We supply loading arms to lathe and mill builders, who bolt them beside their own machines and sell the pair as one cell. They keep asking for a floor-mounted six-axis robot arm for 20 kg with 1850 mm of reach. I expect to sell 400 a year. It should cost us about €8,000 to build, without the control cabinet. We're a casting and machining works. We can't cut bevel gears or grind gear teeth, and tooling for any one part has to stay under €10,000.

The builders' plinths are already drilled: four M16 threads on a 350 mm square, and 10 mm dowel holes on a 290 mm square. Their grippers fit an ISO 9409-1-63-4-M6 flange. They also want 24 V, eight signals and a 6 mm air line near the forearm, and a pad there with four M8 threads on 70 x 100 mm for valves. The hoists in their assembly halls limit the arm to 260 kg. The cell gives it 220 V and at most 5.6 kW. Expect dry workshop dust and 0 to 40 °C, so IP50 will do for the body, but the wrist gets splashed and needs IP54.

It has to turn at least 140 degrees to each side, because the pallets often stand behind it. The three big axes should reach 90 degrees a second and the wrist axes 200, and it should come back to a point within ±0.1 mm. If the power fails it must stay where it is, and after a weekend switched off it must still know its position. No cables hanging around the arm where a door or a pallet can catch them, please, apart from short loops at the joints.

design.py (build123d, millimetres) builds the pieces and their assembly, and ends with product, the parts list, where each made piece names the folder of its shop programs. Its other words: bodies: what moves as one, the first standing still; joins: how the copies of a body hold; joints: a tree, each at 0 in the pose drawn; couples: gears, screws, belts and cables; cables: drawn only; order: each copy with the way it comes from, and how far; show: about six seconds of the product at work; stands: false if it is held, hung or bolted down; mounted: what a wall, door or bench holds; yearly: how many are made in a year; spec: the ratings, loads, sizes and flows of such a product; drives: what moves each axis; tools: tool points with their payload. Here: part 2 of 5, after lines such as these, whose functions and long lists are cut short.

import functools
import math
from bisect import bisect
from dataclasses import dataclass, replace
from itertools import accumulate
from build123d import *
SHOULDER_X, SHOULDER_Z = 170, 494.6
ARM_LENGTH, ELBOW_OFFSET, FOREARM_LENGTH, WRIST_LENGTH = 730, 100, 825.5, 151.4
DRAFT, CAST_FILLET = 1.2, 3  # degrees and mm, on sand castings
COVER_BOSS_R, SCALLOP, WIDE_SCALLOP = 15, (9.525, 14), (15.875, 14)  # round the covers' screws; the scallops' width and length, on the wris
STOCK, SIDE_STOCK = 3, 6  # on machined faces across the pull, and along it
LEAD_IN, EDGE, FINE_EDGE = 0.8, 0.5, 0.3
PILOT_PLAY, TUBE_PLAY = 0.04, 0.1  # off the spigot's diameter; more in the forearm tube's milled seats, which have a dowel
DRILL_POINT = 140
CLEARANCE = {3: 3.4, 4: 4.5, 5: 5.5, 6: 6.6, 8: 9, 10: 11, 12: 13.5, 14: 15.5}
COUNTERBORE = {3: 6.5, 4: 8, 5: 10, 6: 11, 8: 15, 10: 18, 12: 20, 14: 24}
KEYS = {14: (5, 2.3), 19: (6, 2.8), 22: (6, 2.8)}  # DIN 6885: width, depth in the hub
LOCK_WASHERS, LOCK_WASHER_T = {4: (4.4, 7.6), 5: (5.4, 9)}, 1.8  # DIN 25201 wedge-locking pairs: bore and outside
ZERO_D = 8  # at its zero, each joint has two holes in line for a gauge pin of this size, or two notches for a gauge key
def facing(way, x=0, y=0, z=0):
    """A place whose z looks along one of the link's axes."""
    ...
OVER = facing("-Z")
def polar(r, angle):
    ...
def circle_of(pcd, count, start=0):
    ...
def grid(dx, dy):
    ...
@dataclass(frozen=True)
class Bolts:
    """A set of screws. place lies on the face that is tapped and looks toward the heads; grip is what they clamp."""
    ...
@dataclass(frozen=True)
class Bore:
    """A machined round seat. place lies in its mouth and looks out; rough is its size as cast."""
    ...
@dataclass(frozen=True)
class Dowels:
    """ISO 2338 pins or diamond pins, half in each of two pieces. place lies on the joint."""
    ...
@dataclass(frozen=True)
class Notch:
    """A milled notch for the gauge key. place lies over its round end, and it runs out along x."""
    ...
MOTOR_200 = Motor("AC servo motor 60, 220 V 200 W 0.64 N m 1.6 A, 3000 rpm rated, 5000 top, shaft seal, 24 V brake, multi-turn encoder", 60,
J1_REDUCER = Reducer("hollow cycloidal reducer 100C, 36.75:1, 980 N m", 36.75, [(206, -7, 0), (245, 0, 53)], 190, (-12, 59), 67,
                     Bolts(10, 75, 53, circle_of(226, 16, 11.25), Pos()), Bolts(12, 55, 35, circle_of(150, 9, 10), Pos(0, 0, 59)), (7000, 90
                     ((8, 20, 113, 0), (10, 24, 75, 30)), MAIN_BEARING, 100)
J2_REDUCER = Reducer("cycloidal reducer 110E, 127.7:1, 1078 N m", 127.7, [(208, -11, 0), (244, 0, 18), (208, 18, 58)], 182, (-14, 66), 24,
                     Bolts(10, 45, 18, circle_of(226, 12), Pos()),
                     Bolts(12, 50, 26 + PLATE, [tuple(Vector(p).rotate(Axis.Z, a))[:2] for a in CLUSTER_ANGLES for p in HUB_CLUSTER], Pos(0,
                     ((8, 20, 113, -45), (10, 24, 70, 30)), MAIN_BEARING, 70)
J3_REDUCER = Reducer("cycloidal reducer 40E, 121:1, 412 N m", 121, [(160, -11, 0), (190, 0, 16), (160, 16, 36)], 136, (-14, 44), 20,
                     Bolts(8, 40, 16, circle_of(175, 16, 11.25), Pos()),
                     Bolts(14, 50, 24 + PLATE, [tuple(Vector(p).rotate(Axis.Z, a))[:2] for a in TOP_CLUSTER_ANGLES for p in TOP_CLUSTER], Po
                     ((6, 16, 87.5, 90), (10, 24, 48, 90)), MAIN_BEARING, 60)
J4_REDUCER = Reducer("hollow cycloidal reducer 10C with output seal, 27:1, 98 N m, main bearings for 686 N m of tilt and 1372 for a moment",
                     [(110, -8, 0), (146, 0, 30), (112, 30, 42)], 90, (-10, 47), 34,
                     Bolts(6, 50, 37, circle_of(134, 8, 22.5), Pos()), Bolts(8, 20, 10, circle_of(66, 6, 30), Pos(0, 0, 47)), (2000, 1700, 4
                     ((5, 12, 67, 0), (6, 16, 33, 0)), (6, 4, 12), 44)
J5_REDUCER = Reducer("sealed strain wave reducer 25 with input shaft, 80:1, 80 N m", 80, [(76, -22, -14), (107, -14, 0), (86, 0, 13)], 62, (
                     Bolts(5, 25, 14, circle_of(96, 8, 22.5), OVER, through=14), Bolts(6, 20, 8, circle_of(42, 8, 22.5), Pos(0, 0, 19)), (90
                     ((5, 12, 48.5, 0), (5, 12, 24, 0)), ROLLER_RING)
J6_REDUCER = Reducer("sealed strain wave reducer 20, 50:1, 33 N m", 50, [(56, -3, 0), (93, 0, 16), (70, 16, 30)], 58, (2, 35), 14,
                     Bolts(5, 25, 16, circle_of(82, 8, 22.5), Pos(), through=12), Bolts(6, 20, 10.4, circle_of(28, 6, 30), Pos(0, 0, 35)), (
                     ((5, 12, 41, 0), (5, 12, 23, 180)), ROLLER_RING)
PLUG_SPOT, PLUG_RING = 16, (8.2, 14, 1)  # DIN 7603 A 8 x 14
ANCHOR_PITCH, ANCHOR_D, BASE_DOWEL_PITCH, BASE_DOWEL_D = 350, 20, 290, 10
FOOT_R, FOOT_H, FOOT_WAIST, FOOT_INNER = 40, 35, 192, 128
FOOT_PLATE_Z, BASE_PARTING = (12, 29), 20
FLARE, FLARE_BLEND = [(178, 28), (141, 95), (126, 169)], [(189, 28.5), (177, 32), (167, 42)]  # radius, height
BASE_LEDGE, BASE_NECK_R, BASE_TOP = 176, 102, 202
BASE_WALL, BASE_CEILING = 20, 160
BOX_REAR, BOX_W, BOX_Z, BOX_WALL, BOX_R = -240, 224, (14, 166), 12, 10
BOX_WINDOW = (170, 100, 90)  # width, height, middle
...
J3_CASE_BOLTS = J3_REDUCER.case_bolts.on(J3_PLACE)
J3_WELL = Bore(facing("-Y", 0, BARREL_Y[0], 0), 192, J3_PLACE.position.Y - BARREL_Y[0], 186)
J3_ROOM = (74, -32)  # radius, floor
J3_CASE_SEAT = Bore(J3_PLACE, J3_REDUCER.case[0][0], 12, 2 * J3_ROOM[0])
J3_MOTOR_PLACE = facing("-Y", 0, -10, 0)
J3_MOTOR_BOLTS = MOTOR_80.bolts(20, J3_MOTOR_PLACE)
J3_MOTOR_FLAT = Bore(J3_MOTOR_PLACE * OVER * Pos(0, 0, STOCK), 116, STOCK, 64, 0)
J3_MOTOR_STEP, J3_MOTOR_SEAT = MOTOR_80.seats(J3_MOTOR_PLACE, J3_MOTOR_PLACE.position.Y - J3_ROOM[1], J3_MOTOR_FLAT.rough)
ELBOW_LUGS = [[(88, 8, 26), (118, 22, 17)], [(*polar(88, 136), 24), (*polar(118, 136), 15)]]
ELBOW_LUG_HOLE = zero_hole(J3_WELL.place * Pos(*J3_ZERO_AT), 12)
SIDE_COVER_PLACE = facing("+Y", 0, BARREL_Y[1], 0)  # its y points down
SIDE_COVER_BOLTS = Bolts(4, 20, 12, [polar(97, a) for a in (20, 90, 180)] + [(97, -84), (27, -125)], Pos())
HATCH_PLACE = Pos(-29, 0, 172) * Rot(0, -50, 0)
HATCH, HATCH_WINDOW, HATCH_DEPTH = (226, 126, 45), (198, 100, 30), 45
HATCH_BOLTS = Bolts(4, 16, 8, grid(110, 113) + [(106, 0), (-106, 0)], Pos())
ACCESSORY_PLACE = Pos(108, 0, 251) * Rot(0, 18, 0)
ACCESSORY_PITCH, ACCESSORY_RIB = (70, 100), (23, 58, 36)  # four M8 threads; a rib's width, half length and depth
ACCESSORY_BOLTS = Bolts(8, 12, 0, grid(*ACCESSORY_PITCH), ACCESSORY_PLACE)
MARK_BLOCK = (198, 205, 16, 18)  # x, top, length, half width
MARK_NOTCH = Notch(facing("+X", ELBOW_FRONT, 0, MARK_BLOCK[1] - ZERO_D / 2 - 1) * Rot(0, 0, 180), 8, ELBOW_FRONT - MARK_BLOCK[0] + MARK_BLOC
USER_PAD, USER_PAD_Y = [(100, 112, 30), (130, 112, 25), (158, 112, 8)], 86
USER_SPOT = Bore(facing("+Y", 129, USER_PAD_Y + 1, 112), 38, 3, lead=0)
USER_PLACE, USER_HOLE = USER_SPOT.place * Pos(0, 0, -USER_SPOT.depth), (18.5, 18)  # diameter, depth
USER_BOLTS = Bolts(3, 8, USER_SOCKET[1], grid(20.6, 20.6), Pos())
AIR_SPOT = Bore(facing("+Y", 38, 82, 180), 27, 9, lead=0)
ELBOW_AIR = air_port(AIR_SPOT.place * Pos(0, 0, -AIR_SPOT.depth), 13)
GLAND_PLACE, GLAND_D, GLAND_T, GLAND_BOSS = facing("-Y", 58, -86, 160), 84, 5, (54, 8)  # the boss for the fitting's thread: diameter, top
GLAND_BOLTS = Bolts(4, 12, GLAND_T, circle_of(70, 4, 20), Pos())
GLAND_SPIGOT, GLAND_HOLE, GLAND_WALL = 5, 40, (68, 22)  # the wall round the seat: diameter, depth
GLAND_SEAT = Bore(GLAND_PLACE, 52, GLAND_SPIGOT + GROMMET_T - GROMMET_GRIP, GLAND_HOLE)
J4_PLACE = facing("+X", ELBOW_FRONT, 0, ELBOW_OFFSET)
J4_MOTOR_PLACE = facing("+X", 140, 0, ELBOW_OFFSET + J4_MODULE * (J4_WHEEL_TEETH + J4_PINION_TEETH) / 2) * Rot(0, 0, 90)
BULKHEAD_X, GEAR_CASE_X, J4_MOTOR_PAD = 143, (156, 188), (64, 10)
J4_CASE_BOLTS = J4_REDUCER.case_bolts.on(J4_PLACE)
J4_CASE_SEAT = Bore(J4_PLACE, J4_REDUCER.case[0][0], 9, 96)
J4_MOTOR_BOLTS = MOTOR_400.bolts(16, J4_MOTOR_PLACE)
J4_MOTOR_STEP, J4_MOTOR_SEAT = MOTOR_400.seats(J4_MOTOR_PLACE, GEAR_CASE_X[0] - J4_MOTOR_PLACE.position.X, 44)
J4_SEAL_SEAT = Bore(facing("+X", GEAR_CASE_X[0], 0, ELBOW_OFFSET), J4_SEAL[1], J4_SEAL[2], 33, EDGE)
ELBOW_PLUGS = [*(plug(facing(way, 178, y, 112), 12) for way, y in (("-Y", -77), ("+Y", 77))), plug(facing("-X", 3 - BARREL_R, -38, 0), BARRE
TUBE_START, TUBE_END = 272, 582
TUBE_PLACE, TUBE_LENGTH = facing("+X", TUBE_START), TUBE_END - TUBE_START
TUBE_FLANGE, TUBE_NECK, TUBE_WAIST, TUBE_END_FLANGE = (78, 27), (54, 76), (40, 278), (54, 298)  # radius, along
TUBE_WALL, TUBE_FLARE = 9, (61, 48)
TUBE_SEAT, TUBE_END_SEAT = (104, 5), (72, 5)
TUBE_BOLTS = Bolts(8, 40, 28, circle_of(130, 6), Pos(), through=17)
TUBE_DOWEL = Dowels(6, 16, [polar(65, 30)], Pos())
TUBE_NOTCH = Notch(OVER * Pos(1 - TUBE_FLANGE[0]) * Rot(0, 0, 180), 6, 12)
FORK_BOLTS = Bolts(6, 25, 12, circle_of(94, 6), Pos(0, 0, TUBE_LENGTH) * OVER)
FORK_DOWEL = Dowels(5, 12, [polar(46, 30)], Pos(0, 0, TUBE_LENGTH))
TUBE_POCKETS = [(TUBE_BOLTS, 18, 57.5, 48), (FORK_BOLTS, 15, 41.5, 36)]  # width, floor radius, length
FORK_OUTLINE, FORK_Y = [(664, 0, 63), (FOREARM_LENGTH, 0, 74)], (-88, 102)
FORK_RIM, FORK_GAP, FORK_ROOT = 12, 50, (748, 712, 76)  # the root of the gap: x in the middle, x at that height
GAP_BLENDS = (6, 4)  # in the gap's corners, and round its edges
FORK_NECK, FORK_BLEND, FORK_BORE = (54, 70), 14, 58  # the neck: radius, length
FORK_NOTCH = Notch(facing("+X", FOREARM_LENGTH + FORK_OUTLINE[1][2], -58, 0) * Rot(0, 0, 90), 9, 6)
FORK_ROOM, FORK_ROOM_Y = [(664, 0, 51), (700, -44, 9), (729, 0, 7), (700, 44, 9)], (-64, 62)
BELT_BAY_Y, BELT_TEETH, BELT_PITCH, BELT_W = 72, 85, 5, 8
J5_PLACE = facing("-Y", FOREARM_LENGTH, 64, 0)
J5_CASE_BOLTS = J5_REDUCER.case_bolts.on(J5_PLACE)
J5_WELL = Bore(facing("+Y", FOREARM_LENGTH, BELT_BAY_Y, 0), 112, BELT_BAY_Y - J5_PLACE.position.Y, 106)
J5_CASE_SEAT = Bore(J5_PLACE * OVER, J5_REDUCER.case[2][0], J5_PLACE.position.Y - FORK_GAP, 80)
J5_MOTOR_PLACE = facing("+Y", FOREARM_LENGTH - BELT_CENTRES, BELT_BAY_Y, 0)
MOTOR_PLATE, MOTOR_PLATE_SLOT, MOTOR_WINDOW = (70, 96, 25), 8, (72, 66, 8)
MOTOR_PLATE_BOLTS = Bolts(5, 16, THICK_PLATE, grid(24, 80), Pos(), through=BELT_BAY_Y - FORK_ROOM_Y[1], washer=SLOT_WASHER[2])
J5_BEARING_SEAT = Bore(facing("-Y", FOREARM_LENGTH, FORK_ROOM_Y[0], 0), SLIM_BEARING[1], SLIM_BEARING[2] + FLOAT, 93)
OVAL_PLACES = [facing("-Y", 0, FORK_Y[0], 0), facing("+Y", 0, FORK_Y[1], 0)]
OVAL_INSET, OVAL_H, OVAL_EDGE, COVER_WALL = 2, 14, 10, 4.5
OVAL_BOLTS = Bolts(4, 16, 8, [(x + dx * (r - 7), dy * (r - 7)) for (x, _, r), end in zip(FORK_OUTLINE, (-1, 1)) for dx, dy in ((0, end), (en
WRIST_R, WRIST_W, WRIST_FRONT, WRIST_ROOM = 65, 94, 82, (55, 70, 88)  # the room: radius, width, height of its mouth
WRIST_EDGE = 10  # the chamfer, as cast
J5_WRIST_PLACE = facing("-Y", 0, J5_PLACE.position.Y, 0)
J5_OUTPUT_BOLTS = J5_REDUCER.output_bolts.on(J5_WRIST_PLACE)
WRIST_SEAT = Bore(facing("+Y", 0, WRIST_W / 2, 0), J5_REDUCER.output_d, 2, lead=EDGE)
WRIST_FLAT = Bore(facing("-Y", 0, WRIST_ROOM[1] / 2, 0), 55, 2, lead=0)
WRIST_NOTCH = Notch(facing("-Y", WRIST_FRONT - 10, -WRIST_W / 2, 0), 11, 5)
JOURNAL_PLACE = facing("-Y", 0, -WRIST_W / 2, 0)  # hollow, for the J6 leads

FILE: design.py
JOURNAL_SEAT = Bore(JOURNAL_PLACE, 58, (WRIST_W - WRIST_ROOM[1]) / 2, 52)
JOURNAL_PLAY = 0.4  # its bearing centres it before its screws are tightened
JOURNAL_BORE, JOURNAL_SHOULDER = 48, 17
JOURNAL = [(JOURNAL_BORE / 2, -6), ((JOURNAL_SEAT.d - JOURNAL_PLAY) / 2, -6), ((JOURNAL_SEAT.d - JOURNAL_PLAY) / 2, 0), (SLIM_SHAFT_R, 0),
           (SLIM_SHAFT_R, JOURNAL_SHOULDER), (43, JOURNAL_SHOULDER), (43, 21), (JOURNAL_BORE / 2, 21)]
JOURNAL_GROMMET_PLACE, JOURNAL_HOLES = JOURNAL_PLACE * Pos(0, 0, 2), {"J6 power": (-8, 8), "J6 encoder": (-8, -8)}
JOURNAL_BOLTS = Bolts(5, 30, 21, circle_of(69, 6), Pos(), through=JOURNAL_SEAT.depth)
J6_PLATE_PLACE, J6_PLATE = facing("+X", WRIST_FRONT), (2 * WRIST_R - 1, WRIST_W, 12, WRIST_EDGE - STOCK)  # length, width, thickness, chamfer
J6_PLATE_BOLTS = Bolts(6, 25, J6_PLATE[2], grid(108, 70), Pos())
J6_PLATE_DOWELS = Dowels(5, 12, [(55, 17), (-55, -17)], Pos())
# In the plate one dowel has a hole, and the other a slot that points at that hole
J6_PLATE_HOLE, J6_SLOT_AT = replace(J6_PLATE_DOWELS.other_side, points=J6_PLATE_DOWELS.other_side.points[:1]), J6_PLATE_DOWELS.other_side.points[1]
J6_SLOT_PLACE = J6_PLATE_HOLE.place * Pos(*J6_SLOT_AT) * Rot(0, 0, math.degrees(math.atan2(J6_SLOT_AT[1], J6_SLOT_AT[0])))
J6_SLOT = (7, J6_PLATE_DOWELS.d + 0.04)  # length, width
J6_PLATE_NOTCH = Notch(Pos(1 - J6_PLATE[0] / 2, 0, J6_PLATE[2]) * Rot(0, 0, 180), 6, 8)
J6_PLACE = J6_PLATE_PLACE * Pos(0, 0, J6_PLATE[2])
J6_MOTOR_BOLTS = MOTOR_200.bolts(16, Pos(), through=J6_PLATE[2])
J6_CASE_SEAT = Bore(Pos(0, 0, J6_PLATE[2]), J6_REDUCER.case[0][0], 4, lead=EDGE)
J6_MOTOR_SEAT = Bore(OVER, MOTOR_200.pilot[0], J6_PLATE[2] - J6_CASE_SEAT.depth, lead=EDGE)
J6_END_SCREW = replace(MOTOR_200.end_screw(4), length=14, washer=LOCK_WASHER_T)
END_CAP = (16, 4)  # the wave generator's screw is reached through the output, which this cap then closes
FLANGE_PLACE = J6_PLACE * Pos(0, 0, J6_REDUCER.output_z[1])
FLANGE_D, FLANGE_T, FLANGE_BORE = 88, WRIST_LENGTH - FLANGE_PLACE.position.X, 14
# The tool's face is ISO 9409-1-63-4-M6: an 80 h8 spigot, a 40 H7 recess, and four M6 and one 6 H7 pin hole on a 63 circle
TOOL_PCD, TOOL_SPIGOT, TOOL_RECESS = 63, (80 - PILOT_PLAY, 10), (40, 6)
FLANGE = [(FLANGE_BORE / 2, 0), (J6_REDUCER.output_d / 2, 0), (J6_REDUCER.output_d / 2, -3), (FLANGE_D / 2, -3), (FLANGE_D / 2, FLANGE_T - TOOL_SPIGOT[1]),
          (TOOL_SPIGOT[0] / 2, FLANGE_T - TOOL_SPIGOT[1]), (TOOL_SPIGOT[0] / 2, FLANGE_T), (TOOL_RECESS[0] / 2, FLANGE_T), (TOOL_RECESS[0] / 2, FLANGE_T - TOOL_RECESS[1]),
          (FLANGE_BORE / 2, FLANGE_T - TOOL_RECESS[1])]
FLANGE_BOLTS, FLANGE_DOWEL = replace(J6_REDUCER.output_bolts, place=Pos()), replace(J6_REDUCER.output_dowel, place=OVER)
TOOL_BOLTS = Bolts(6, 10, 0, circle_of(TOOL_PCD, 4, 45), Pos(0, 0, FLANGE_T))
TOOL_DOWEL = Dowels(6, 14, [(TOOL_PCD / 2, 0)], Pos(0, 0, FLANGE_T), under=0)
FLANGE_NOTCH = Notch(facing("-Z", 0.5 - FLANGE_D / 2, 0, -3) * Rot(0, 0, 180), 6, 10)


# ================================================================ sketches and features
CUT = Mode.SUBTRACT
UP = (Align.CENTER, Align.CENTER, Align.MIN)
DOWN = (Align.CENTER, Align.CENTER, Align.MAX)


def wrap(circles, grow=0.0):
    """The face inside a band round circles (x, y, radius), given anticlockwise."""
    circles = [(Vector(x, y), r + grow) for x, y, r in circles]
    normals = []
    for (a, ra), (b, rb) in zip(circles, circles[1:] + circles[:1]):
        normals.append(math.degrees(math.atan2((b - a).Y, (b - a).X) - math.acos((ra - rb) / (b - a).length)))
    edges = []
    for k, (centre, r) in enumerate(circles):
        start, sweep = normals[k - 1], (normals[k] - normals[k - 1]) % 360
        edges.append(Edge.make_three_point_arc(*(centre + Vector(polar(r, start + sweep * t)) for t in (0, 0.5, 1))))
        after, r_after = circles[(k + 1) % len(circles)]
        edges.append(Edge.make_line(centre + Vector(polar(r, normals[k])), after + Vector(polar(r_after, normals[k]))))
    return Face(Wire(edges))


def rounded(w, h, r, x=0, y=0):
    return wrap([(x + u, y + v, r) for u, v in grid(w - 2 * r, h - 2 * r)])


def stadium(length, width):
    return wrap([((width - length) / 2, 0, width / 2), ((length - width) / 2, 0, width / 2)])


def disc(r, x=0, y=0):
    return Face(Wire.make_circle(r, Plane((x, y, 0))))


def polygon(points):
    return Face(Wire.make_polygon(points))


def mirrored(circles):
    """An outline as it is seen from the other side."""
    return [(x, -y, r) for x, y, r in reversed(circles)]


def prism(outline, place, start, end, mode=Mode.ADD):
    extrude(place * Pos(0, 0, start) * outline, end - start, dir=Plane(place).z_dir, mode=mode)


def drafted(outline, place, above, below=0, angle=DRAFT, mode=Mode.ADD):
    """An outline on the parting, drawn out to both sides with draft."""
    if above:
        add(place * Solid.extrude_taper(outline, (0, 0, above), angle), mode=mode)
    if below:
        add(place * Solid.extrude_taper(outline, (0, 0, below), angle).mirror(Plane.XY), mode=mode)


def turned(profile, place=Location(), mode=Mode.ADD):
    """A profile of (radius, z) points, or its face, revolved about the place's z."""
    face = profile if isinstance(profile, Face) else polygon(profile)
    revolve(place * Plane.XZ.location * face, Axis(place.position, Plane(place).z_dir), mode=mode)


def ring(inner_d, outer_d, z0, z1, place=Location(), mode=Mode.ADD):
    turned([(inner_d / 2, z0), (outer_d / 2, z0), (outer_d / 2, z1), (inner_d / 2, z1)], place, mode)


def well(d, floor, mouth, place=Location()):
    """A cored round room with a fillet at its floor."""
    profile = polygon([(0, floor), (d / 2, floor), (d / 2, mouth), (0, mouth)])
    turned(profile.fillet_2d(CAST_FILLET, profile.vertices().sort_by_distance((d / 2, floor))[:1]), place)


def bevelled(profile, size=EDGE):
    """A turned profile, given anticlockwise, with its outside corners chamfered."""
    points, out = [Vector(p) for p in profile], []
    for a, b, c in zip(points[-1:] + points, points, points[1:] + points[:1]):
        cut = min(size, 0.4 * (a - b).length, 0.4 * (c - b).length)
        out += [b + (a - b).normalized() * cut, b + (c - b).normalized() * cut] if (b - a).cross(c - b).Z > 0 else [b]
    return [(p.X, p.Y) for p in out]


def blend(part, radius):
    """Fillets the seam that the last feature has made."""
    fillet(part.edges(Select.NEW), radius)


def round_off(part, radius, *levels):
    """Fillets the edges at these of a link's levels across y, counted from the -y side."""
    groups = part.edges().group_by(Axis.Y)
    fillet([edge for level in levels for edge in groups[level]], radius)


def holes(profile, place, points, mode=CUT):
    """Copies of one revolved hole."""
    cutter = Solid.revolve(Plane.XZ * polygon(profile), 360, Axis.Z)
    add([place * Pos(x, y) * cutter for x, y in points], mode=mode)


def point_of(d):
    return d / 2 / math.tan(math.radians(DRILL_POINT / 2))


def tapped(bolts):
    r, core = bolts.d / 2, bolts.core / 2
    floor = [(r, -bolts.through - 2), (0, -bolts.through - 2)] if bolts.through else [
        (r, -bolts.thread), (core, -bolts.thread), (core, -bolts.drilled), (0, -bolts.drilled - point_of(2 * core) * (not bolts.flat))]
    holes([(0, 0), (r, 0), *floor], bolts.place, bolts.points)


def cleared(bolts, sink=0, d=None):
    """Clearance holes, and a counterbore that far above the seat of each head."""
    r, wide = CLEARANCE[bolts.d] / 2, (d or COUNTERBORE[bolts.d]) / 2
    top = [(wide, bolts.grip), (wide, bolts.grip + sink)] * bool(sink)
    holes([(0, 0), (r, 0), (r, bolts.grip), *top, (0, bolts.grip + sink)], bolts.place, bolts.points)


def reamed(dowels):
    r, core = (dowels.d - dowels.under) / 2, dowels.d / 2 - 0.1
    holes([(0, 0), (r, 0), (r, -dowels.reamed), (core, -dowels.reamed), (core, -dowels.drilled), (0, -dowels.drilled - point_of(2 * core))], dowels.place, dowels.points)


def bored(*bores):
    for b in bores:
        r = b.d / 2
        mouth = [(r + b.lead, 0), (r, -b.lead)] if b.lead else [(r, 0)]
        turned([(0, 0), *mouth, (r, -b.depth), (0, -b.depth)], b.place, CUT)


def notched(notch):
    prism(Pos(notch.length / 2) * stadium(notch.length + ZERO_D, ZERO_D), notch.place, -notch.depth, 1, CUT)


def faced(outline, place, height=SIDE_STOCK + 1):
    prism(outline, place, 0, height, CUT)


def plugged(plugs):
    for p in plugs:
        ring(0, PLUG_SPOT, 0, 6, p.place, CUT)
        tapped(p)


def keyway(shaft_d, z0, z1, play=0):
    w, depth = KEYS[shaft_d]
    half = (w + play) / 2
    prism(polygon([(0, -half), (shaft_d / 2 + depth, -half), (shaft_d / 2 + depth, half), (0, half)]), Location(), z0, z1, CUT)


def key(shaft_d, z0, z1):
    """DIN 6885, at its full width."""
    w, depth = KEYS[shaft_d]
    with Locations((shaft_d / 2 - 0.3, 0, z0)):
        Box(2 * depth, w, z1 - z0, align=UP)


def gear_gap(module, teeth, backlash):
    """One gap between involute teeth of 20 degrees, centred on +x."""
    pitch, angle = module * teeth / 2, math.radians(20)
    base, root, tip = pitch * math.cos(angle), pitch - 1.25 * module, pitch + 1.1 * module
    involute = lambda r: math.tan(math.acos(base / r)) - math.acos(base / r)
    half = lambda r: math.degrees((math.pi * module / 2 + backlash) / (2 * pitch) + involute(r) - involute(pitch))
    start = max(base, root + 0.3 * module)
    radii = [start + (tip - start) * k / 4 for k in range(5)]
    foot = half(start) - math.degrees(0.2 * module / root)
    flanks = [[Vector(polar(r, side * half(r))) for r in radii] for side in (1, -1)]
    feet = [Vector(polar(root, side * foot)) for side in (1, -1)]
    return Face(Wire([*(Edge.make_spline(f) for f in flanks), *(Edge.make_line(f[0], p) for f, p in zip(flanks, feet)),
                      Edge.make_line(*feet), Edge.make_line(flanks[0][-1], flanks[1][-1])]))


def hobbed(module, teeth, backlash, width, start=0.5):
    """start: where the first gap lies, in pitches from +x."""
    gap = Solid.extrude(Pos(0, 0, -1) * gear_gap(module, teeth, backlash), (0, 0, width + 2))
    add([Rot(0, 0, 360 * (k + start) / teeth) * gap for k in range(teeth)], mode=CUT)


def section(x, y0, y1, half, n0, n1, points=18):
    """A rounded outline across X: y0 to y1 on the parting, half to each side of it. n0, n1: how full it is toward y0 and y1 (2 is an ellipse)."""
    y, wide, edges = (y0 + y1) / 2, (y1 - y0) / 2, []
    lean = min(math.tan(math.radians(1.5)) * half, 0.5 * wide)
    for high in (half, -half):
        fine = []
        for k in range(401):
            c, s = math.cos(k * math.pi / 400), math.sin(k * math.pi / 400) * (0 < k < 400)
            power = 2 / (n1 if c > 0 else n0)
            fine.append(Vector(x, y + (wide - lean * s**power) * math.copysign(abs(c) ** power, c), high * s**power))
        run = [0, *accumulate((b - a).length for a, b in zip(fine, fine[1:]))]
        spots = [(bisect(run, s := run[-1] * k / points) - 1, s) for k in range(1, points)]
        through = [fine[0], *(fine[i] + (fine[i + 1] - fine[i]) * ((s - run[i]) / (run[i + 1] - run[i])) for i, s in spots), fine[-1]]
        ways = [Vector(0, -lean, way * high).normalized() * (run[-1] / points) for way in (1, -1)]
        edges.append(Edge.make_spline(through, ways, parameters=list(range(points + 1)), scale=False))
    return Wire(edges)


def dome(outlines, heights):
    """A faceted dome through outlines, one over the other."""
    return Solid.make_loft([(Pos(0, 0, h) * face).outer_wire() for face, h in zip(outlines, heights)], ruled=True)


def flowing(rows, plane, count):
    """A smooth solid through rows (x, y0, y1, half, n0, n1), lofted at even steps on curves that never overshoot them."""
    steps = [math.hypot(b[0] - a[0], max(abs(v - u) for u, v in zip(a[1:4], b[1:4]))) for a, b in zip(rows, rows[1:])]
    rates = [[(v - u) / h for u, v in zip(a, b)] for a, b, h in zip(rows, rows[1:], steps)]
    slopes = [rates[0], *([2 * p * q / (p + q) if p * q > 0 else 0 for p, q in zip(a, b)] for a, b in zip(rates, rates[1:])), rates[-1]]
    wires = []
    for i in range(count):
        s, k = i * sum(steps) / (count - 1), 0
        while k < len(steps) - 1 and s > steps[k]:
            s, k = s - steps[k], k + 1
        t, h = s / steps[k], steps[k]
        row = [(1 + 2 * t) * (1 - t) ** 2 * a + t * (1 - t) ** 2 * h * p + t * t * (3 - 2 * t) * b + t * t * (t - 1) * h * q
               for a, b, p, q in zip(rows[k], rows[k + 1], slopes[k], slopes[k + 1])]
        wires.append(plane * section(*row))
    return Solid.make_loft(wires)


SIDEWAYS = facing("-Y")  # sketches in x and z

# ================================================================ castings: each has a skin and a room, as cast, and is then machined
def foot_outline():
    corner = ANCHOR_PITCH / 2
    dip = FOOT_WAIST - corner
    hollow_r = (corner**2 + dip**2 - FOOT_R**2) / (2 * (FOOT_R - dip))
    centre = Vector(corner, corner)
    touch = centre + (Vector(0, FOOT_WAIST + hollow_r) - centre).normalized() * FOOT_R
    quarter = [Edge.make_three_point_arc((touch.Y, touch.X), centre + Vector(polar(FOOT_R, 45)), touch),
               Edge.make_three_point_arc(touch, (0, FOOT_WAIST), (-touch.X, touch.Y))]
    return Face(Wire([edge.rotate(Axis.Z, 90 * k) for k in range(4) for edge in quarter]))


def flare_outline(inset, bottom, above):
    """The base's flare less inset, closed at the bottom and by the points above it."""
    arc = [(r - inset, z - 0.8 * inset) for r, z in FLARE]
    rest = [arc[-1], *above, (0, above[-1][1]), (0, bottom), (arc[0][0], bottom), arc[0]]
    return Face(Wire([Edge.make_three_point_arc(*arc), *(Edge.make_line(a, b) for a, b in zip(rest, rest[1:]))]))


def foot_blend():
    """The section of the blend between the flare and the plate. It runs out just under both."""
    outer, _, upper = FLARE_BLEND
    corners = [upper, (upper[0], BASE_PARTING + 4), (outer[0], BASE_PARTING + 4), outer]
    return Face(Wire([Edge.make_three_point_arc(*FLARE_BLEND), *(Edge.make_line(a, b) for a, b in zip(corners, corners[1:]))]))


@functools.cache
def base_skin():
    parting = Pos(0, 0, BASE_PARTING)
    with BuildPart() as box:
        length = -60 - BOX_REAR + SIDE_STOCK
        drafted(rounded(length, BOX_W, 4.5, -60 - length / 2), parting, BOX_Z[1] - BASE_PARTING, BASE_PARTING - BOX_Z[0])
        with BuildPart(mode=Mode.INTERSECT):
            prism(rounded(2 * BOX_Z[1], BOX_W + 4, BOX_R + 8), facing("+X"), BOX_REAR - 10, 0)
    top_r = FLARE[-1][0]
    flare = flare_outline(0, BASE_PARTING, [(top_r - 2, BASE_LEDGE - 3), (top_r - 6, BASE_LEDGE - 1), (BASE_NECK_R + 1, BASE_LEDGE), (BASE_NECK_R, BASE_TOP + STOCK)])
    with BuildPart() as skin:
        drafted(foot_outline(), parting, FOOT_H + STOCK - BASE_PARTING, BASE_PARTING + STOCK)
        for angle in (0, 90):  # the plate between the feet is thinner than they are
            for level, way in zip(FOOT_PLATE_Z, (-1, 1)):
                channel = [(-FOOT_INNER + 2, level), (FOOT_INNER - 2, level), (FOOT_INNER + 2, level + 20 * way), (-FOOT_INNER - 2, level + 20 * way)]
                prism(polygon(channel), Rot(0, 0, angle) * SIDEWAYS, -ANCHOR_PITCH, ANCHOR_PITCH, CUT)
        turned(flare.fillet_2d(CAST_FILLET, flare.vertices().sort_by_distance((BASE_NECK_R, BASE_LEDGE))[:1]))
        add(box.part)
        fillet([edge for edge in skin.edges(Select.NEW) if edge.center().Z > FOOT_H + 5], CAST_FILLET)
        turned(foot_blend())
        drafted(rounded(POST_X[1] - POST_X[0], POST_W, 6, sum(POST_X) / 2), Pos(0, 0, BOX_Z[1] - 2), POST_TOP - BOX_Z[1] + 2)
        blend(skin, 2 * CAST_FILLET)
        drafted(rounded(*POST_TAB[:2], 4, POST_TAB_X), Pos(0, 0, POST_TOP), POST_TAB[2] - POST_TOP, angle=5)
    return skin.part


@functools.cache
def base_room():
    with BuildPart() as room:
        vault = flare_outline(BASE_WALL, -STOCK, [(FLARE[-1][0] - BASE_WALL - 0.5, BASE_CEILING)])
        turned(vault.fillet_2d(2 * CAST_FILLET, vault.vertices().group_by(Axis.Y)[-1].sort_by(Axis.X)[-1:]))
        ring(0, J1_SLEEVE_SEAT.rough, BASE_CEILING, BASE_TOP + STOCK)
        inside = rounded(BOX_Z[1] - BOX_Z[0] - 2 * BOX_WALL, BOX_W - 2 * BOX_WALL - 6, BOX_R)
        prism(inside, facing("+X", z=sum(BOX_Z) / 2), BOX_REAR + BOX_WALL + 3, -50)
        hollow = rounded(POST_X[1] - POST_X[0] - 2 * POST_WALL, POST_W - 2 * POST_WALL, BOX_R, sum(POST_X) / 2)
        prism(hollow, Location(), BOX_WINDOW[2], POST_TOP - POST_WALL)
        prism(rounded(BOX_WINDOW[1], BOX_WINDOW[0], BOX_R), PANEL_PLACE, -BOX_WALL - 4, SIDE_STOCK)
        lug_w, near, far = EARTH_LUG
        prism(rounded(lug_w, lug_w, 6, lug_w / 2 - 13, lug_w / 2 - 13), EARTH_PLACE, STOCK + near - far, STOCK, CUT)
    return room.part


FOOT_FLATS = [rounded(96, 96, 4, x, y) for x, y in grid(ANCHOR_PITCH - 4, ANCHOR_PITCH - 4)]


def make_base():
    with BuildPart() as base:
        add(base_skin())
        add(base_room(), mode=CUT)
        faced(disc(ANCHOR_PITCH), OVER)
        for flat in FOOT_FLATS:
            faced(flat, Pos(0, 0, FOOT_H), STOCK)
        faced(disc(BASE_NECK_R + 2), J1_SEAT.place)
        faced(rounded(BOX_Z[1], BOX_W + 4, 1), PANEL_PLACE)
        faced(disc(J1_GUARD_SPOT / 2), facing("-Z", z=J1_GUARD_Z), STOCK)
        bored(J1_SEAT, J1_SLEEVE_SEAT, J1_GUARD_SEAT, BASE_COVER_SEAT, DRAIN)
        plugged([BASE_PLUG])
        reamed(J1_REDUCER.output_dowel.other_side.on(J1_PLACE))
        notched(POST_NOTCH)
        faced(disc(EARTH_SPOT / 2), EARTH_PLACE, STOCK)
        for d, pitch in ((ANCHOR_D, ANCHOR_PITCH), (BASE_DOWEL_D, BASE_DOWEL_PITCH)):  # M16 anchors and H7 dowel holes
            with GridLocations(pitch, pitch, 2, 2):
                Cylinder(d / 2, FOOT_H, align=UP, mode=CUT)
        cleared(J1_CARRIER_BOLTS, sink=5, d=22)
        for bolts in (PANEL_BOLTS.on(PANEL_PLACE), LABEL_BOLTS.on(LABEL_PLACE), BASE_COVER_BOLTS.on(BASE_COVER_PLACE), EARTH_BOLT):
            tapped(bolts)
    return base.part


def arc_slot(r, width, start, end):
    """A curved band with round ends."""
    at = lambda radius, angle: Vector(polar(radius, angle))
    ends = [Edge.make_three_point_arc(at(r - width / 2, a), at(r, a) + at(width / 2, a + turn), at(r + width / 2, a)) for a, turn in ((start, -90), (end, 90))]
    sides = [Edge.make_three_point_arc(at(radius, start), at(radius, (start + end) / 2), at(radius, end)) for radius in (r - width / 2, r + width / 2)]
    return Face(Wire(ends + sides))


def turret_nose():
    """The flange runs out forward to carry the stop block."""
    reach, flange_t = J1_STOP_PLACE.position.X, TURRET_FLANGE[1]
    with BuildPart() as nose:
        drafted(rounded(reach, 2 * flange_t, 3, reach - 30, TURRET_Z + 1), SIDEWAYS, DRUM_R, DRUM_R)
        prism(wrap([(0, 0, TURRET_FLANGE[0] - 3), (reach, 0, NOSE_R)]), Pos(0, 0, TURRET_Z), -2 * flange_t, 2 * flange_t, Mode.INTERSECT)
    return nose.part


@functools.cache
def turret_skin():
    bottom, (flange_r, flange_t), motor = TURRET_Z - SIDE_STOCK, TURRET_FLANGE, J1_MOTOR_PLACE.position
    with BuildPart() as skin:
        # the wall that carries J2, dished on the motor's side
        drafted(wrap(WALL_OUTLINE), SIDEWAYS, -WALL_Y[0], WALL_Y[1])
        round_off(skin, CAST_FILLET, 0, -1)
        drafted(wrap(WALL_DISH_OUTLINE), facing("-Y", y=WALL_Y[1]), WALL_DISH, angle=12, mode=CUT)
        fillet(skin.faces().filter_by(Plane.XZ).sort_by(Axis.Y)[1].edges(), CAST_FILLET + 2)
        drafted(wrap(WALL_POCKET), facing("-Y", y=WALL_Y[0]), 0, -WALL_Y[0] - 1, angle=6, mode=CUT)
        drafted(rounded(MOTOR_SEAT_W + 2, MOTOR_SEAT_W + 2, 14, SHOULDER_X, SHOULDER_Z), SIDEWAYS, 0, J2_MOTOR_PLACE.position.Y + STOCK)
        drafted(disc(PLUG_BOSS[0]), TURRET_PLUGS[2].place * Pos(0, 0, 1 - PLUG_BOSS[1]), PLUG_BOSS[1] + 1, angle=20)
        prism(disc(J2_BOSS_R), J2_PLACE, -4, STOCK)
        prism(arc_slot(*BRACKET_PAD), J2_PLACE, -4, STOCK)
        drafted(wrap([(SHOULDER_X, EYE_Z, EYE_R), (SHOULDER_X - 19, EYE_Z - 22, 4), (SHOULDER_X + 19, EYE_Z - 22, 4)]), SIDEWAYS, EYE_T, angle=3)
        drafted(wrap(WALL_TAB), SIDEWAYS, EYE_T, angle=3)
        drafted(wrap(J2_STOP_BOSS_OUTLINE), facing("-Y", SHOULDER_X, 0, SHOULDER_Z), STOCK - J2_PLACE.position.Y, J2_STOP_BOSS[1] + J2_PLACE.position.Y)
        x, foot, tip, tip_y = GUSSET
        add(SIDEWAYS * dome([rounded(*tip, 2, x, DRUM_TOP - 4), rounded(*foot, 3, x, DRUM_TOP - 10 + foot[1] / 2)], [-tip_y, WALL_DISH - WALL_Y[1] + 1]))
        add(turret_nose())
        drafted(rounded(40, 2 * flange_t, 4, REAR_TAB[0] + 20, TURRET_Z), SIDEWAYS, REAR_TAB[1], REAR_TAB[1], angle=3)
        with Locations((0, 0, bottom)):
            Box(600, 600, 50, align=DOWN, mode=CUT)
        # the drum over the centre gear, with its flange and the four transport lugs
        drum = polygon([(0, bottom), (flange_r, bottom), (flange_r, TURRET_Z + flange_t), (DRUM_R + 1, TURRET_Z + flange_t + 6), (DRUM_R - 1, DRUM_TOP), (0, DRUM_TOP)])
        turned(drum.fillet_2d(6, [v for v in drum.vertices() if v.X > 0 and v.Y == DRUM_TOP]))
        for side in (-1, 1):
            drafted(rounded(LUG_W, LUG_W, 6, side * LUG_X, LUG_Z), SIDEWAYS, LUG_Y + STOCK, LUG_Y + STOCK, angle=1.05)
            for way in (-1, 1):
                add(SIDEWAYS * dome([rounded(w, t, 3, side * LUG_X, LUG_Z - 5) for _, w, t in LUG_WEB], [way * y for y, _, _ in LUG_WEB]))
        ring(0, GROMMET_COLLAR[0], DRUM_TOP - 2, GROMMET_COLLAR[1])
        for x, y in CLAMP_FOOT_BOLTS.points:
            prism(disc(CLAMP_BOSS_R, x, y), CLAMP_PLACE, -GROMMET_FOOT[1] - 2, STOCK)
        # the pad of the J1 motor on its pedestal
        prism(disc(PEDESTAL_R, 0, motor.Y), Location(), bottom, motor.Z - 10)
        prism(disc(PEDESTAL_R + 9, 0, motor.Y - 18), Location(), DRUM_TOP - 8, motor.Z - 10)
        prism(rounded(MOTOR_PAD[0], MOTOR_PAD[0] + 8, 10, 0, motor.Y - 4), Location(), motor.Z - MOTOR_PAD[1], motor.Z - 1)
        prism(rounded(MOTOR_SEAT_W, MOTOR_SEAT_W, 14, 0, motor.Y), Location(), motor.Z - 2, motor.Z + STOCK)
        for side in (-1, 1):  # pillars for the conduit plate
            prism(rounded(PILLAR_W, PILLAR_Y[1] - PILLAR_Y[0] - 2, 3, side * PILLAR_X, sum(PILLAR_Y) / 2 + 1), Location(), DRUM_TOP - 2, PILLAR_TOP)
            prism(rounded(PILLAR_W - 2, CONDUIT_PLATE[1] - 4, 3, side * PILLAR_X), CONDUIT_PLATE_PLACE, -6, STOCK)
    return skin.part


@functools.cache
def turret_room():
    motor = J1_MOTOR_PLACE.position
    with BuildPart() as room:
        well(2 * GEAR_ROOM_R, GEAR_ROOM_TOP, TURRET_Z - SIDE_STOCK)
        ring(0, J1_CORE_D, GEAR_ROOM_TOP, GROMMET_COLLAR[1])
        well(2 * PINION_ROOM[0], PINION_ROOM[1], motor.Z + STOCK, Pos(0, motor.Y))
        well(2 * J2_ROOM[0], J2_PLACE.position.Y - J2_ROOM[1], STOCK, J2_PLACE)
        ring(0, 2 * J2_ROOM[2], -STOCK, 40, J2_MOTOR_PLACE)
    return room.part


def make_turret():
    with BuildPart() as turret:
        add(turret_skin())
        add(turret_room(), mode=CUT)
        faced(disc(2 * WALL_R), J1_PLACE)
        faced(rounded(MOTOR_SEAT_W + 2, MOTOR_SEAT_W + 2, 10), J1_MOTOR_STEP.place, STOCK)
        faced(disc(J2_BOSS_R), J2_PLACE, STOCK)
        faced(arc_slot(*BRACKET_PAD), J2_PLACE, STOCK)
        faced(wrap(J2_STOP_BOSS_OUTLINE), J2_PLACE, STOCK)
        faced(rounded(MOTOR_SEAT_W + 4, MOTOR_SEAT_W + 4, 10), J2_MOTOR_STEP.place, STOCK)
        faced(rounded(CONDUIT_PLATE[0] + 4, CONDUIT_PLATE[1], 1), CONDUIT_PLATE_PLACE, STOCK)
        for x, y in CLAMP_FOOT_BOLTS.points:
            faced(disc(CLAMP_BOSS_R + 1, x, y), CLAMP_PLACE, STOCK)
        for lugs in LUG_BOLTS:
            faced(rounded(2 * LUG_X + 2 * LUG_W, LUG_W, 1), lugs.place, STOCK)
            tapped(lugs)
        bored(J1_CASE_SEAT, J1_BEARING_SEAT, J1_BEARING_RELIEF, J1_SEAL_SEAT, J1_MOTOR_STEP, J1_MOTOR_SEAT, J2_CASE_SEAT, J2_MOTOR_STEP, J2_MOTOR_SEAT)
        bored(FOOT_SEAT, PILOT_SEAT, PILOT_RELIEF, *(replace(STOP_SEAT, place=place) for place in STOP_PLACES))
        for bolts in (J1_CASE_BOLTS, J1_MOTOR_BOLTS, J2_CASE_BOLTS, J2_MOTOR_BOLTS, BRACKET_BOLTS.on(J2_PLACE), CLAMP_FOOT_BOLTS.on(CLAMP_PLACE),
                      CONDUIT_PLATE_BOLTS.on(CONDUIT_PLATE_PLACE), *(STOP_BLOCK_BOLT.on(place) for place in STOP_PLACES)):
            tapped(bolts)
        for pins in (J1_REDUCER.case_dowel.other_side.on(J1_PLACE), J2_REDUCER.case_dowel.other_side.on(J2_PLACE), BRACKET_DOWELS.on(J2_PLACE), EYE_HOLE):
            reamed(pins)
        plugged(TURRET_PLUGS)
        notched(REAR_NOTCH)
    return turret.part


ARM_PLANE = Plane(origin=(0, 0, 0), x_dir=(0, 0, 1), z_dir=(-1, 0, 0))
FLUTE_PLACE = Pos(0, BOW_Y + FLUTE_DEPTH - FLUTE_R, 0)


def bow(z):
    """The y of the arm's outer face."""
    return BOW_Y + BOW_R - math.sqrt(BOW_R**2 - (z - ARM_LENGTH / 2) ** 2)


def pad(length, width):
    """A round-ended pad that is a little wider in its middle, on the parting, for draft."""
    end = width / 2 - 0.6
    return wrap([(end - length / 2, 0, end), (0, -1, width / 2 - 1), (length / 2 - end, 0, end), (0, 1, width / 2 - 1)])


def arm_lug():
    (height, radius), end, (root, root_w) = ARM_LUG, ARM_LUG_ROWS[0][0], ARM_LUG_ROWS[-1]
    rows = [(end + 1, ARM_LUG_ROWS[0][1]), *ARM_LUG_ROWS[1:], (root - 1, root_w)]
    with BuildPart() as lug:
        drafted(rounded(height, end - root, 6, 0, (end - root) / 2), facing("+X", 0, root, radius), root_w / 2 + 1, root_w / 2 + 1, angle=2)
        prism(polygon([(w / 2, y) for y, w in reversed(rows)] + [(-w / 2, y) for y, w in rows]), Pos(0, 0, radius), -height, height, Mode.INTERSECT)
    return lug.part


def hub_lug():
    """On the upper hub's flange, for J3's zero hole; it thins toward its tip, for draft."""
    (root, _, _), (x, _, r) = HUB_LUG
    side = polygon([(root, -HUB_LUG_T[0]), (x + r, -HUB_LUG_T[1]), (x + r, SIDE_STOCK), (root, SIDE_STOCK)])
    with BuildPart() as lug:
        prism(wrap(mirrored(HUB_LUG)), TOP_HUB_PLACE, -HUB_LUG_T[0], SIDE_STOCK)
        prism(side, TOP_HUB_PLACE * SIDEWAYS, -TOP_HUB_R, TOP_HUB_R, Mode.INTERSECT)
    return lug.part


@functools.cache
def arm_skin():
    turn = (7, 18, 30, 45, 60, 75, 90)
    rows = [(-polar(HUB_R, a)[0], polar(HUB_R, a)[1], ARM_END_Y[0]) for a in turn] + ARM_ROWS
    rows += [(ARM_LENGTH + polar(TOP_HUB_R, a)[0], polar(TOP_HUB_R, a)[1], ARM_END_Y[1]) for a in reversed(turn)]
    flange_r, flange_t = TOP_FLANGE
    with BuildPart() as skin:
        add(flowing([(z, bow(z), inner, half, ARM_FULL, ARM_FULL) for z, half, inner in rows], ARM_PLANE, 56))
        ring(0, 2 * HUB_R - 7, -45, SIDE_STOCK, HUB_PLACE)
        turned([(0, -34), (TOP_HUB_R - 4, -34), (TOP_HUB_R - 4, -flange_t - 5), (flange_r, -flange_t), (flange_r, SIDE_STOCK), (0, SIDE_STOCK)], TOP_HUB_PLACE)
        for reach, rib in [(math.sqrt(flange_r**2 - HUB_RIB_Z**2) - 3, Pos(0, side * HUB_RIB_Z)) for side in (-1, 1)]:
            web = polygon([(-reach, -2), (-reach + 12, -36), (reach - 12, -36), (reach, -2)])
            prism(web, TOP_HUB_PLACE * rib * SIDEWAYS, -HUB_RIB_T / 2, HUB_RIB_T / 2)
        for place in STRAP_PLACES:
            prism(pad(*STRAP), place, -18, STOCK)
        prism(pad(BUMPER[0] + 4, BUMPER[1] + 2), BUMPER_PLACE, -48, STOCK)
        add([arm_lug(), hub_lug()])
    return skin.part


def hub_wells():
    with BuildPart() as wells:
        for (r, floor), z in ((HUB_WELL, 0), (TOP_HUB_WELL, ARM_LENGTH)):
            profile = polygon([(0, STOCK), (r - 1, STOCK), (r, floor - BOW_Y), (0, floor - BOW_Y + 4)])
            turned(profile.fillet_2d(4, profile.vertices().sort_by_distance((r, 0))[:1]), facing("-Y", 0, floor, z))
    return wells.solids()


@functools.cache
def arm_room():
    with BuildPart() as room:
        add(flowing([(z, bow(z) + ARM_WALL, inner, half, 5, 5) for z, half, inner in ARM_ROOM_ROWS], ARM_PLANE, 24))
        ring(0, 2 * (FLUTE_R + ARM_WALL), FLUTE_SPAN[0] - 20, FLUTE_SPAN[1] + 20, FLUTE_PLACE, CUT)
        for place in SADDLE_PLACES:
            prism(rounded(2 * HUB_R, SADDLE[1] + 4, 1), place, -30, 0, CUT)
        prism(rounded(SADDLE[0] + 4, 56, 1, 0, -18), SADDLE_PLACES[1], 0, SADDLE_SEAT_H + SADDLE[2] + 2)  # the upper clamp slides in from the hub
        prism(disc(SADDLE_CROWN_R + 1.5), SADDLE_PLACES[1] * SADDLE_AXIS, -SADDLE[1] / 2 - 2, 46, Mode.ADD)
        add(hub_wells())
    return room.part


def make_lower_arm():
    with BuildPart() as arm:
        add(arm_skin())
        add(arm_room(), mode=CUT)
        ring(0, 2 * FLUTE_R, *FLUTE_SPAN, FLUTE_PLACE, CUT)
        faced(disc(HUB_R), HUB_PLACE)
        faced(wrap([(0, 0, TOP_FLANGE[0] + 1), (HUB_LUG[1][0], 0, 2 * HUB_LUG[1][2])]), TOP_HUB_PLACE)
        faced(stadium(BUMPER[0] + 6, BUMPER[1] + 4), BUMPER_PLACE)
        prism(stadium(*BUMPER_CORE), BUMPER_PLACE, -BUMPER_FOOT, 0, CUT)
        bored(HUB_SEAT, TOP_HUB_SEAT, *WELL_FLATS)
        for pins in (J2_REDUCER.output_dowel.other_side.on(J2_ARM_PLACE), J3_REDUCER.output_dowel.other_side.on(J3_ARM_PLACE), ARM_LUG_HOLE, HUB_LUG_HOLE):
            reamed(pins)
        cleared(J2_HUB_BOLTS)
        cleared(J3_HUB_BOLTS)
        for place in STRAP_PLACES:
            faced(stadium(STRAP[0] + 2, STRAP[1] + 2), place)
            tapped(STRAP_BOLTS.on(place))
        for place in SADDLE_PLACES:
            cleared(SADDLE_BOLTS.on(place), sink=14)
        for bolts in (BUMPER_BOLTS.on(BUMPER_PLACE), *ARM_PLUGS):
            tapped(bolts)
    return arm.part

def elbow_crest():
    rear, _, front = CREST
    corners = [front, (front[0], ELBOW_OFFSET), (rear[0], ELBOW_OFFSET), rear]
    side = Face(Wire([Edge.make_three_point_arc(*CREST), *(Edge.make_line(a, b) for a, b in zip(corners, corners[1:]))]))
    ends = [(rear[0] - 1, CREST_HALF[0]), (front[0] + 1, CREST_HALF[1])]
    with BuildPart() as crest:
        drafted(side if side.normal_at().Z > 0 else -side, SIDEWAYS, CREST_HALF[0], CREST_HALF[0], angle=1.5)
        prism(polygon([(x, -y) for x, y in ends] + ends[::-1]), Location(), 0, rear[1] + 5, Mode.INTERSECT)
    return crest.part


@functools.cache
def elbow_skin():
    rib_w, rib_half, rib_depth = ACCESSORY_RIB
    cheek = dome([wrap(CHEEK, grow) for _, grow in CHEEK_ROWS], [y for y, _ in CHEEK_ROWS])
    with BuildPart() as skin:
        drafted(disc(BARREL_R), SIDEWAYS, STOCK - BARREL_Y[0])
        drafted(wrap(TEARDROP), SIDEWAYS, 0, BARREL_Y[1] + STOCK)
        add(flowing(ELBOW_ROWS, Plane.XZ, 30))
        blend(skin, CAST_FILLET + 1)
        for lug in ELBOW_LUGS:
            drafted(wrap(lug), SIDEWAYS, STOCK - BARREL_Y[0], angle=2)
        drafted(wrap(USER_PAD), SIDEWAYS, 0, USER_PAD_Y)
        add(SIDEWAYS * cheek.fillet(CHEEK_BLEND, cheek.edges().group_by(Axis.Z)[-1]))
        add(elbow_crest())
        prism(rounded(*HATCH), HATCH_PLACE, -HATCH_DEPTH, SIDE_STOCK)
        turned([(0, -36), (GLAND_D / 2 + 12, -36), (GLAND_D / 2 + 1, STOCK), (0, STOCK)], GLAND_PLACE)
        for side in (-1, 1):
            rib = rounded(rib_w, rib_depth + SIDE_STOCK, 5, side * ACCESSORY_PITCH[0] / 2, (SIDE_STOCK - rib_depth) / 2)
            drafted(rib, ACCESSORY_PLACE * SIDEWAYS, rib_half, rib_half, angle=2.5)
        x, top, length, half = MARK_BLOCK
        drafted(rounded(length, 40, 5, x, top - 20), SIDEWAYS, half, half, angle=3)
    return skin.part


@functools.cache
def elbow_room():
    w = ELBOW_WALL
    rows = [(x, bottom + 1.3 * w, top - 1.4 * w, half - w, n0, n1) for x, bottom, top, half, n0, n1 in ELBOW_ROWS[2:-2]]
    motor_y = J3_MOTOR_PLACE.position.Y
    with BuildPart() as room:
        add(flowing(rows, Plane.XZ, 20))
        prism(rounded(*HATCH_WINDOW), HATCH_PLACE, 3 - HATCH_DEPTH, SIDE_STOCK)
        for x0, x1 in ((BULKHEAD_X, GEAR_CASE_X[0]), (GEAR_CASE_X[1], ELBOW_FRONT)):  # the two walls of the J4 gear case
            prism(disc(200), facing("+X", z=ELBOW_OFFSET), x0, x1, CUT)
        prism(rounded(J4_MOTOR_PAD[0], J4_MOTOR_PAD[0], J4_MOTOR_PAD[1]), J4_MOTOR_PLACE, -STOCK, 5, CUT)
        ring(0, 2 * BARREL_R - 4, -motor_y - STOCK, -BARREL_Y[0], SIDEWAYS, CUT)  # the J3 gear case
        prism(wrap(TEARDROP, -w - 3), SIDEWAYS, -BARREL_Y[1] - STOCK, -motor_y - STOCK)
        ring(0, J3_MOTOR_SEAT.rough, -STOCK, 20, J3_MOTOR_PLACE)
        well(2 * J3_ROOM[0], -J3_ROOM[1], -BARREL_Y[0], SIDEWAYS)
        ring(0, J3_WELL.rough, STOCK - J3_WELL.depth, STOCK, J3_WELL.place)
        ring(0, J4_CASE_SEAT.rough, GEAR_CASE_X[1] - ELBOW_FRONT - 1, SIDE_STOCK, J4_PLACE)
        ring(0, J4_SEAL_SEAT.rough, -22, 1, J4_SEAL_SEAT.place)
        ring(0, J4_MOTOR_SEAT.rough, -STOCK - 1, 20, J4_MOTOR_PLACE)
        ring(0, GLAND_WALL[0], -GLAND_WALL[1], 0, GLAND_PLACE, CUT)
        ring(0, GLAND_HOLE, -GLAND_WALL[1] - 1, STOCK, GLAND_PLACE)
    return room.part


def make_elbow():
    with BuildPart() as elbow:
        add(elbow_skin())
        add(elbow_room(), mode=CUT)
        faced(disc(BARREL_R + 40), J3_WELL.place)
        faced(disc(2 * BARREL_R), SIDE_COVER_PLACE)
        faced(disc(BARREL_R), J4_PLACE)
        faced(rounded(HATCH[0] + 2, HATCH[1] + 2, HATCH[2]), HATCH_PLACE)
        faced(disc(GLAND_D / 2 + 3), GLAND_PLACE)
        faced(rounded(ACCESSORY_PITCH[0] + ACCESSORY_RIB[0] + 2, 2 * ACCESSORY_RIB[1] + 2, 1), ACCESSORY_PLACE)
        faced(rounded(J4_MOTOR_PAD[0], J4_MOTOR_PAD[0], J4_MOTOR_PAD[1]), J4_MOTOR_STEP.place, STOCK)
        bored(J3_WELL, J3_CASE_SEAT, J3_MOTOR_FLAT, J3_MOTOR_STEP, J3_MOTOR_SEAT, J4_CASE_SEAT, J4_SEAL_SEAT, J4_MOTOR_STEP, J4_MOTOR_SEAT)
        for bolts in (J3_CASE_BOLTS, J3_MOTOR_BOLTS, J4_CASE_BOLTS, J4_MOTOR_BOLTS, ACCESSORY_BOLTS, GLAND_BOLTS.on(GLAND_PLACE),
                      HATCH_BOLTS.on(HATCH_PLACE), SIDE_COVER_BOLTS.on(SIDE_COVER_PLACE)):
            tapped(bolts)
        plugged(ELBOW_PLUGS)
        bored(GLAND_SEAT, USER_SPOT, AIR_SPOT, Bore(USER_PLACE, *USER_HOLE, lead=0))
        tapped(USER_BOLTS.on(USER_PLACE))
        tapped(ELBOW_AIR)
        for pins in (J3_REDUCER.case_dowel.other_side.on(J3_PLACE), J4_REDUCER.case_dowel.other_side.on(J4_PLACE), ELBOW_LUG_HOLE):
            reamed(pins)
        notched(MARK_NOTCH)
    return elbow.part


@functools.cache
def tube_skin():
    (end_r, end_z), (waist_r, waist_z) = TUBE_END_FLANGE, TUBE_WAIST
    with BuildPart() as skin:
        with BuildSketch(Plane.XZ):
            with BuildLine():
                Polyline(TUBE_FLANGE, (TUBE_FLANGE[0], -SIDE_STOCK), (0, -SIDE_STOCK), (0, TUBE_LENGTH + SIDE_STOCK), (end_r, TUBE_LENGTH + SIDE_STOCK), TUBE_END_FLANGE)
                ThreePointArc(TUBE_FLANGE, TUBE_FLARE, TUBE_NECK)
                Line(TUBE_NECK, TUBE_WAIST)
                ThreePointArc(TUBE_WAIST, (waist_r + 4, (waist_z + end_z) / 2 + 2), TUBE_END_FLANGE)
            make_face()
        revolve(axis=Axis.Z)
    return skin.part


@functools.cache
def tube_room():
    inner = [(TUBE_SEAT[0] / 2 - STOCK, -SIDE_STOCK), (TUBE_SEAT[0] / 2 - STOCK, 30), (TUBE_NECK[0] - TUBE_WALL, TUBE_NECK[1]),
             (TUBE_WAIST[0] - TUBE_WALL, TUBE_WAIST[1]), (TUBE_WAIST[0] - TUBE_WALL, TUBE_LENGTH + SIDE_STOCK)]
    with BuildPart() as room:
        turned([(0, inner[0][1]), *inner, (0, inner[-1][1])])
    return room.part


TUBE_SEATS = [Bore(OVER, *TUBE_SEAT), Bore(Pos(0, 0, TUBE_LENGTH), *TUBE_END_SEAT)]


def screw_pockets():
    """Each pocket's outline and its place, which lies on its floor and looks outward."""
    for bolts, width, floor, length in TUBE_POCKETS:
        for x, y in bolts.points:
            seat = bolts.place * Rot(0, 0, math.degrees(math.atan2(y, x))) * Pos(floor, 0, bolts.grip + length / 2)
            yield rounded(length, width, 2.5), seat * facing("+X")


def make_forearm_tube():
    with BuildPart() as tube:
        add(tube_skin())
        add(tube_room(), mode=CUT)
        for seat in TUBE_SEATS:
            faced(disc(TUBE_FLANGE[0] + 1), seat.place)
        bored(*TUBE_SEATS)
        for outline, place in screw_pockets():
            prism(outline, place, 0, 25, CUT)
        cleared(TUBE_BOLTS)
        cleared(FORK_BOLTS)
        reamed(TUBE_DOWEL.other_side)
        reamed(FORK_DOWEL)
        notched(TUBE_NOTCH)
    return tube.part


FORK_JOINT = facing("+X", TUBE_END)
FORK_SPIGOT = (TUBE_END_SEAT[0] - TUBE_PLAY, TUBE_END_SEAT[1] - 1)


def fork_gap():
    (middle, edge, height), reach = FORK_ROOT, FORK_ROOT[2] + 20
    outline = polygon([(middle, 0), (edge, -height), (edge, -reach), (FOREARM_LENGTH + reach, -reach), (FOREARM_LENGTH + reach, reach), (edge, reach), (edge, height)])
    with BuildPart() as gap:
        prism(outline.fillet_2d(GAP_BLENDS[0], outline.vertices().sort_by_distance((middle, 0))[:1]), SIDEWAYS, -FORK_GAP, FORK_GAP)
        round_off(gap, GAP_BLENDS[0], 0, -1)
    return gap.part


@functools.cache
def fork_skin():
    start = -FORK_SPIGOT[1] - 2
    with BuildPart() as skin:
        drafted(wrap(FORK_OUTLINE), SIDEWAYS, STOCK - FORK_Y[0], FORK_Y[1] + STOCK)
        add(fork_gap(), mode=CUT)
        blend(skin, GAP_BLENDS[1])
        ring(0, 2 * FORK_NECK[0], start, FORK_NECK[1], FORK_JOINT * Rot(0, 0, 90))
        blend(skin, FORK_BLEND)
    return skin.part


@functools.cache
def fork_room():
    bearing_y = J5_BEARING_SEAT.place.position.Y
    with BuildPart() as room:
        prism(wrap(FORK_OUTLINE, -FORK_RIM), SIDEWAYS, -bearing_y, STOCK - FORK_Y[0])
        round_off(room, CAST_FILLET, -1)
        prism(wrap(FORK_ROOM), SIDEWAYS, -FORK_ROOM_Y[1], CAST_FILLET - FORK_ROOM_Y[0])
        round_off(room, CAST_FILLET, -1)
        prism(wrap(FORK_OUTLINE, -FORK_RIM - STOCK), SIDEWAYS, -FORK_Y[1] - STOCK, -BELT_BAY_Y - STOCK)
        prism(rounded(*MOTOR_WINDOW), J5_MOTOR_PLACE, -20, STOCK)
        ring(0, J5_WELL.rough, STOCK - J5_WELL.depth, STOCK, J5_WELL.place)
        ring(0, J5_CASE_SEAT.rough, -J5_CASE_SEAT.depth - 1, STOCK, J5_CASE_SEAT.place)
        ring(0, J5_BEARING_SEAT.rough, bearing_y + FORK_GAP - 1, 0, J5_BEARING_SEAT.place)
        ring(0, FORK_BORE, -FORK_SPIGOT[1] - 2, 60, FORK_JOINT)
    return room.part


def make_fork():
    spigot_r, spigot_h = FORK_SPIGOT[0] / 2, FORK_SPIGOT[1]
    with BuildPart() as fork:
        add(fork_skin())
        add(fork_room(), mode=CUT)
        turned([(0, -10), (60, -10), (60, 0), (spigot_r, 0), (spigot_r, LEAD_IN - spigot_h), (spigot_r - LEAD_IN, -spigot_h), (0, -spigot_h)], FORK_JOINT, CUT)
        for place in OVAL_PLACES:
            faced(wrap(FORK_OUTLINE, 1), place)
            tapped(OVAL_BOLTS.on(place))
        prism(wrap(FORK_OUTLINE, -FORK_RIM), SIDEWAYS, -FORK_Y[1], -BELT_BAY_Y, CUT)
        bored(J5_WELL, J5_CASE_SEAT, J5_BEARING_SEAT)
        for bolts in (FORK_BOLTS.on(TUBE_PLACE), J5_CASE_BOLTS, MOTOR_PLATE_BOLTS.on(J5_MOTOR_PLACE)):
            tapped(bolts)
        reamed(FORK_DOWEL.other_side.on(TUBE_PLACE))
        reamed(J5_REDUCER.case_dowel.other_side.on(J5_PLACE))
        notched(FORK_NOTCH)
    return fork.part


def wrist_outline(r, front, height):
    """Round behind the J5 axis and square in front of it."""
    x = math.sqrt(r * r - height * height / 4)
    corners = [(x, -height / 2), (front, -height / 2), (front, height / 2), (x, height / 2)]
    return Face(Wire([*(Edge.make_line(a, b) for a, b in zip(corners, corners[1:])), Edge.make_three_point_arc(corners[-1], (-r, 0), corners[0])]))


@functools.cache
def wrist_skin():
    with BuildPart() as skin:
        drafted(wrist_outline(WRIST_R, WRIST_FRONT + 4, 2 * WRIST_R), SIDEWAYS, WRIST_W / 2 + STOCK, WRIST_W / 2 + STOCK)
        sides = skin.edges().group_by(Axis.Y)
        chamfer([edge for edge in sides[0] + sides[-1] if edge.center().X < WRIST_FRONT], WRIST_EDGE)
    return skin.part


@functools.cache
def wrist_room():
    r, width, height = WRIST_ROOM
    with BuildPart() as room:
        prism(wrist_outline(r, WRIST_FRONT + SIDE_STOCK, height), SIDEWAYS, -width / 2, width / 2)
        fillet([edge for edge in room.edges().filter_by(Plane.XZ) if edge.center().X < WRIST_FRONT], CAST_FILLET)
        ring(0, JOURNAL_SEAT.rough, -JOURNAL_SEAT.depth, STOCK, JOURNAL_PLACE)
    return room.part


def make_wrist_body():
    with BuildPart() as wrist:
        add(wrist_skin())
        add(wrist_room(), mode=CUT)
        for place in (WRIST_SEAT.place, JOURNAL_PLACE, J6_PLATE_PLACE):
            faced(disc(2 * WRIST_R), place)
        bored(WRIST_SEAT, JOURNAL_SEAT, WRIST_FLAT)
        cleared(J5_OUTPUT_BOLTS)
        tapped(JOURNAL_BOLTS.on(JOURNAL_PLACE))
        tapped(J6_PLATE_BOLTS.on(J6_PLATE_PLACE))
        reamed(J6_PLATE_DOWELS.on(J6_PLATE_PLACE))
        reamed(J5_REDUCER.output_dowel.on(J5_WRIST_PLACE))
        notched(WRIST_NOTCH)
    return wrist.part


# ---------------------------------------------------------------- covers: the rim's face is z = 0
def domed_cover(outlines, heights, bolts):
    """Skin and room of a cover whose outlines(inset) lie at these heights; the room leaves a boss round each screw."""
    with BuildPart() as room:
        add(dome(outlines(COVER_WALL + 1), [heights[0], heights[1] - 2, heights[2] - 3, heights[3] - COVER_WALL]))
        for x, y in bolts.points:
            drafted(disc(COVER_BOSS_R), Pos(x, y, heights[-1]), 0, heights[-1] + 2 * STOCK, angle=2, mode=CUT)
    return dome(outlines(0), heights), room.part


@functools.cache
def oval_casting():
    with BuildPart() as skin:
        drafted(wrap(FORK_OUTLINE, -OVAL_INSET + 0.1), Pos(0, 0, -STOCK), OVAL_H + STOCK, angle=2)
        fillet(skin.edges().group_by(Axis.Z)[-1], OVAL_EDGE)
    with BuildPart() as room:
        drafted(wrap(FORK_OUTLINE, -FORK_RIM - 1), Pos(0, 0, -STOCK), OVAL_H + STOCK - COVER_WALL, angle=8)
        fillet(room.edges().group_by(Axis.Z)[-1], CAST_FILLET)
    return skin.part, room.part
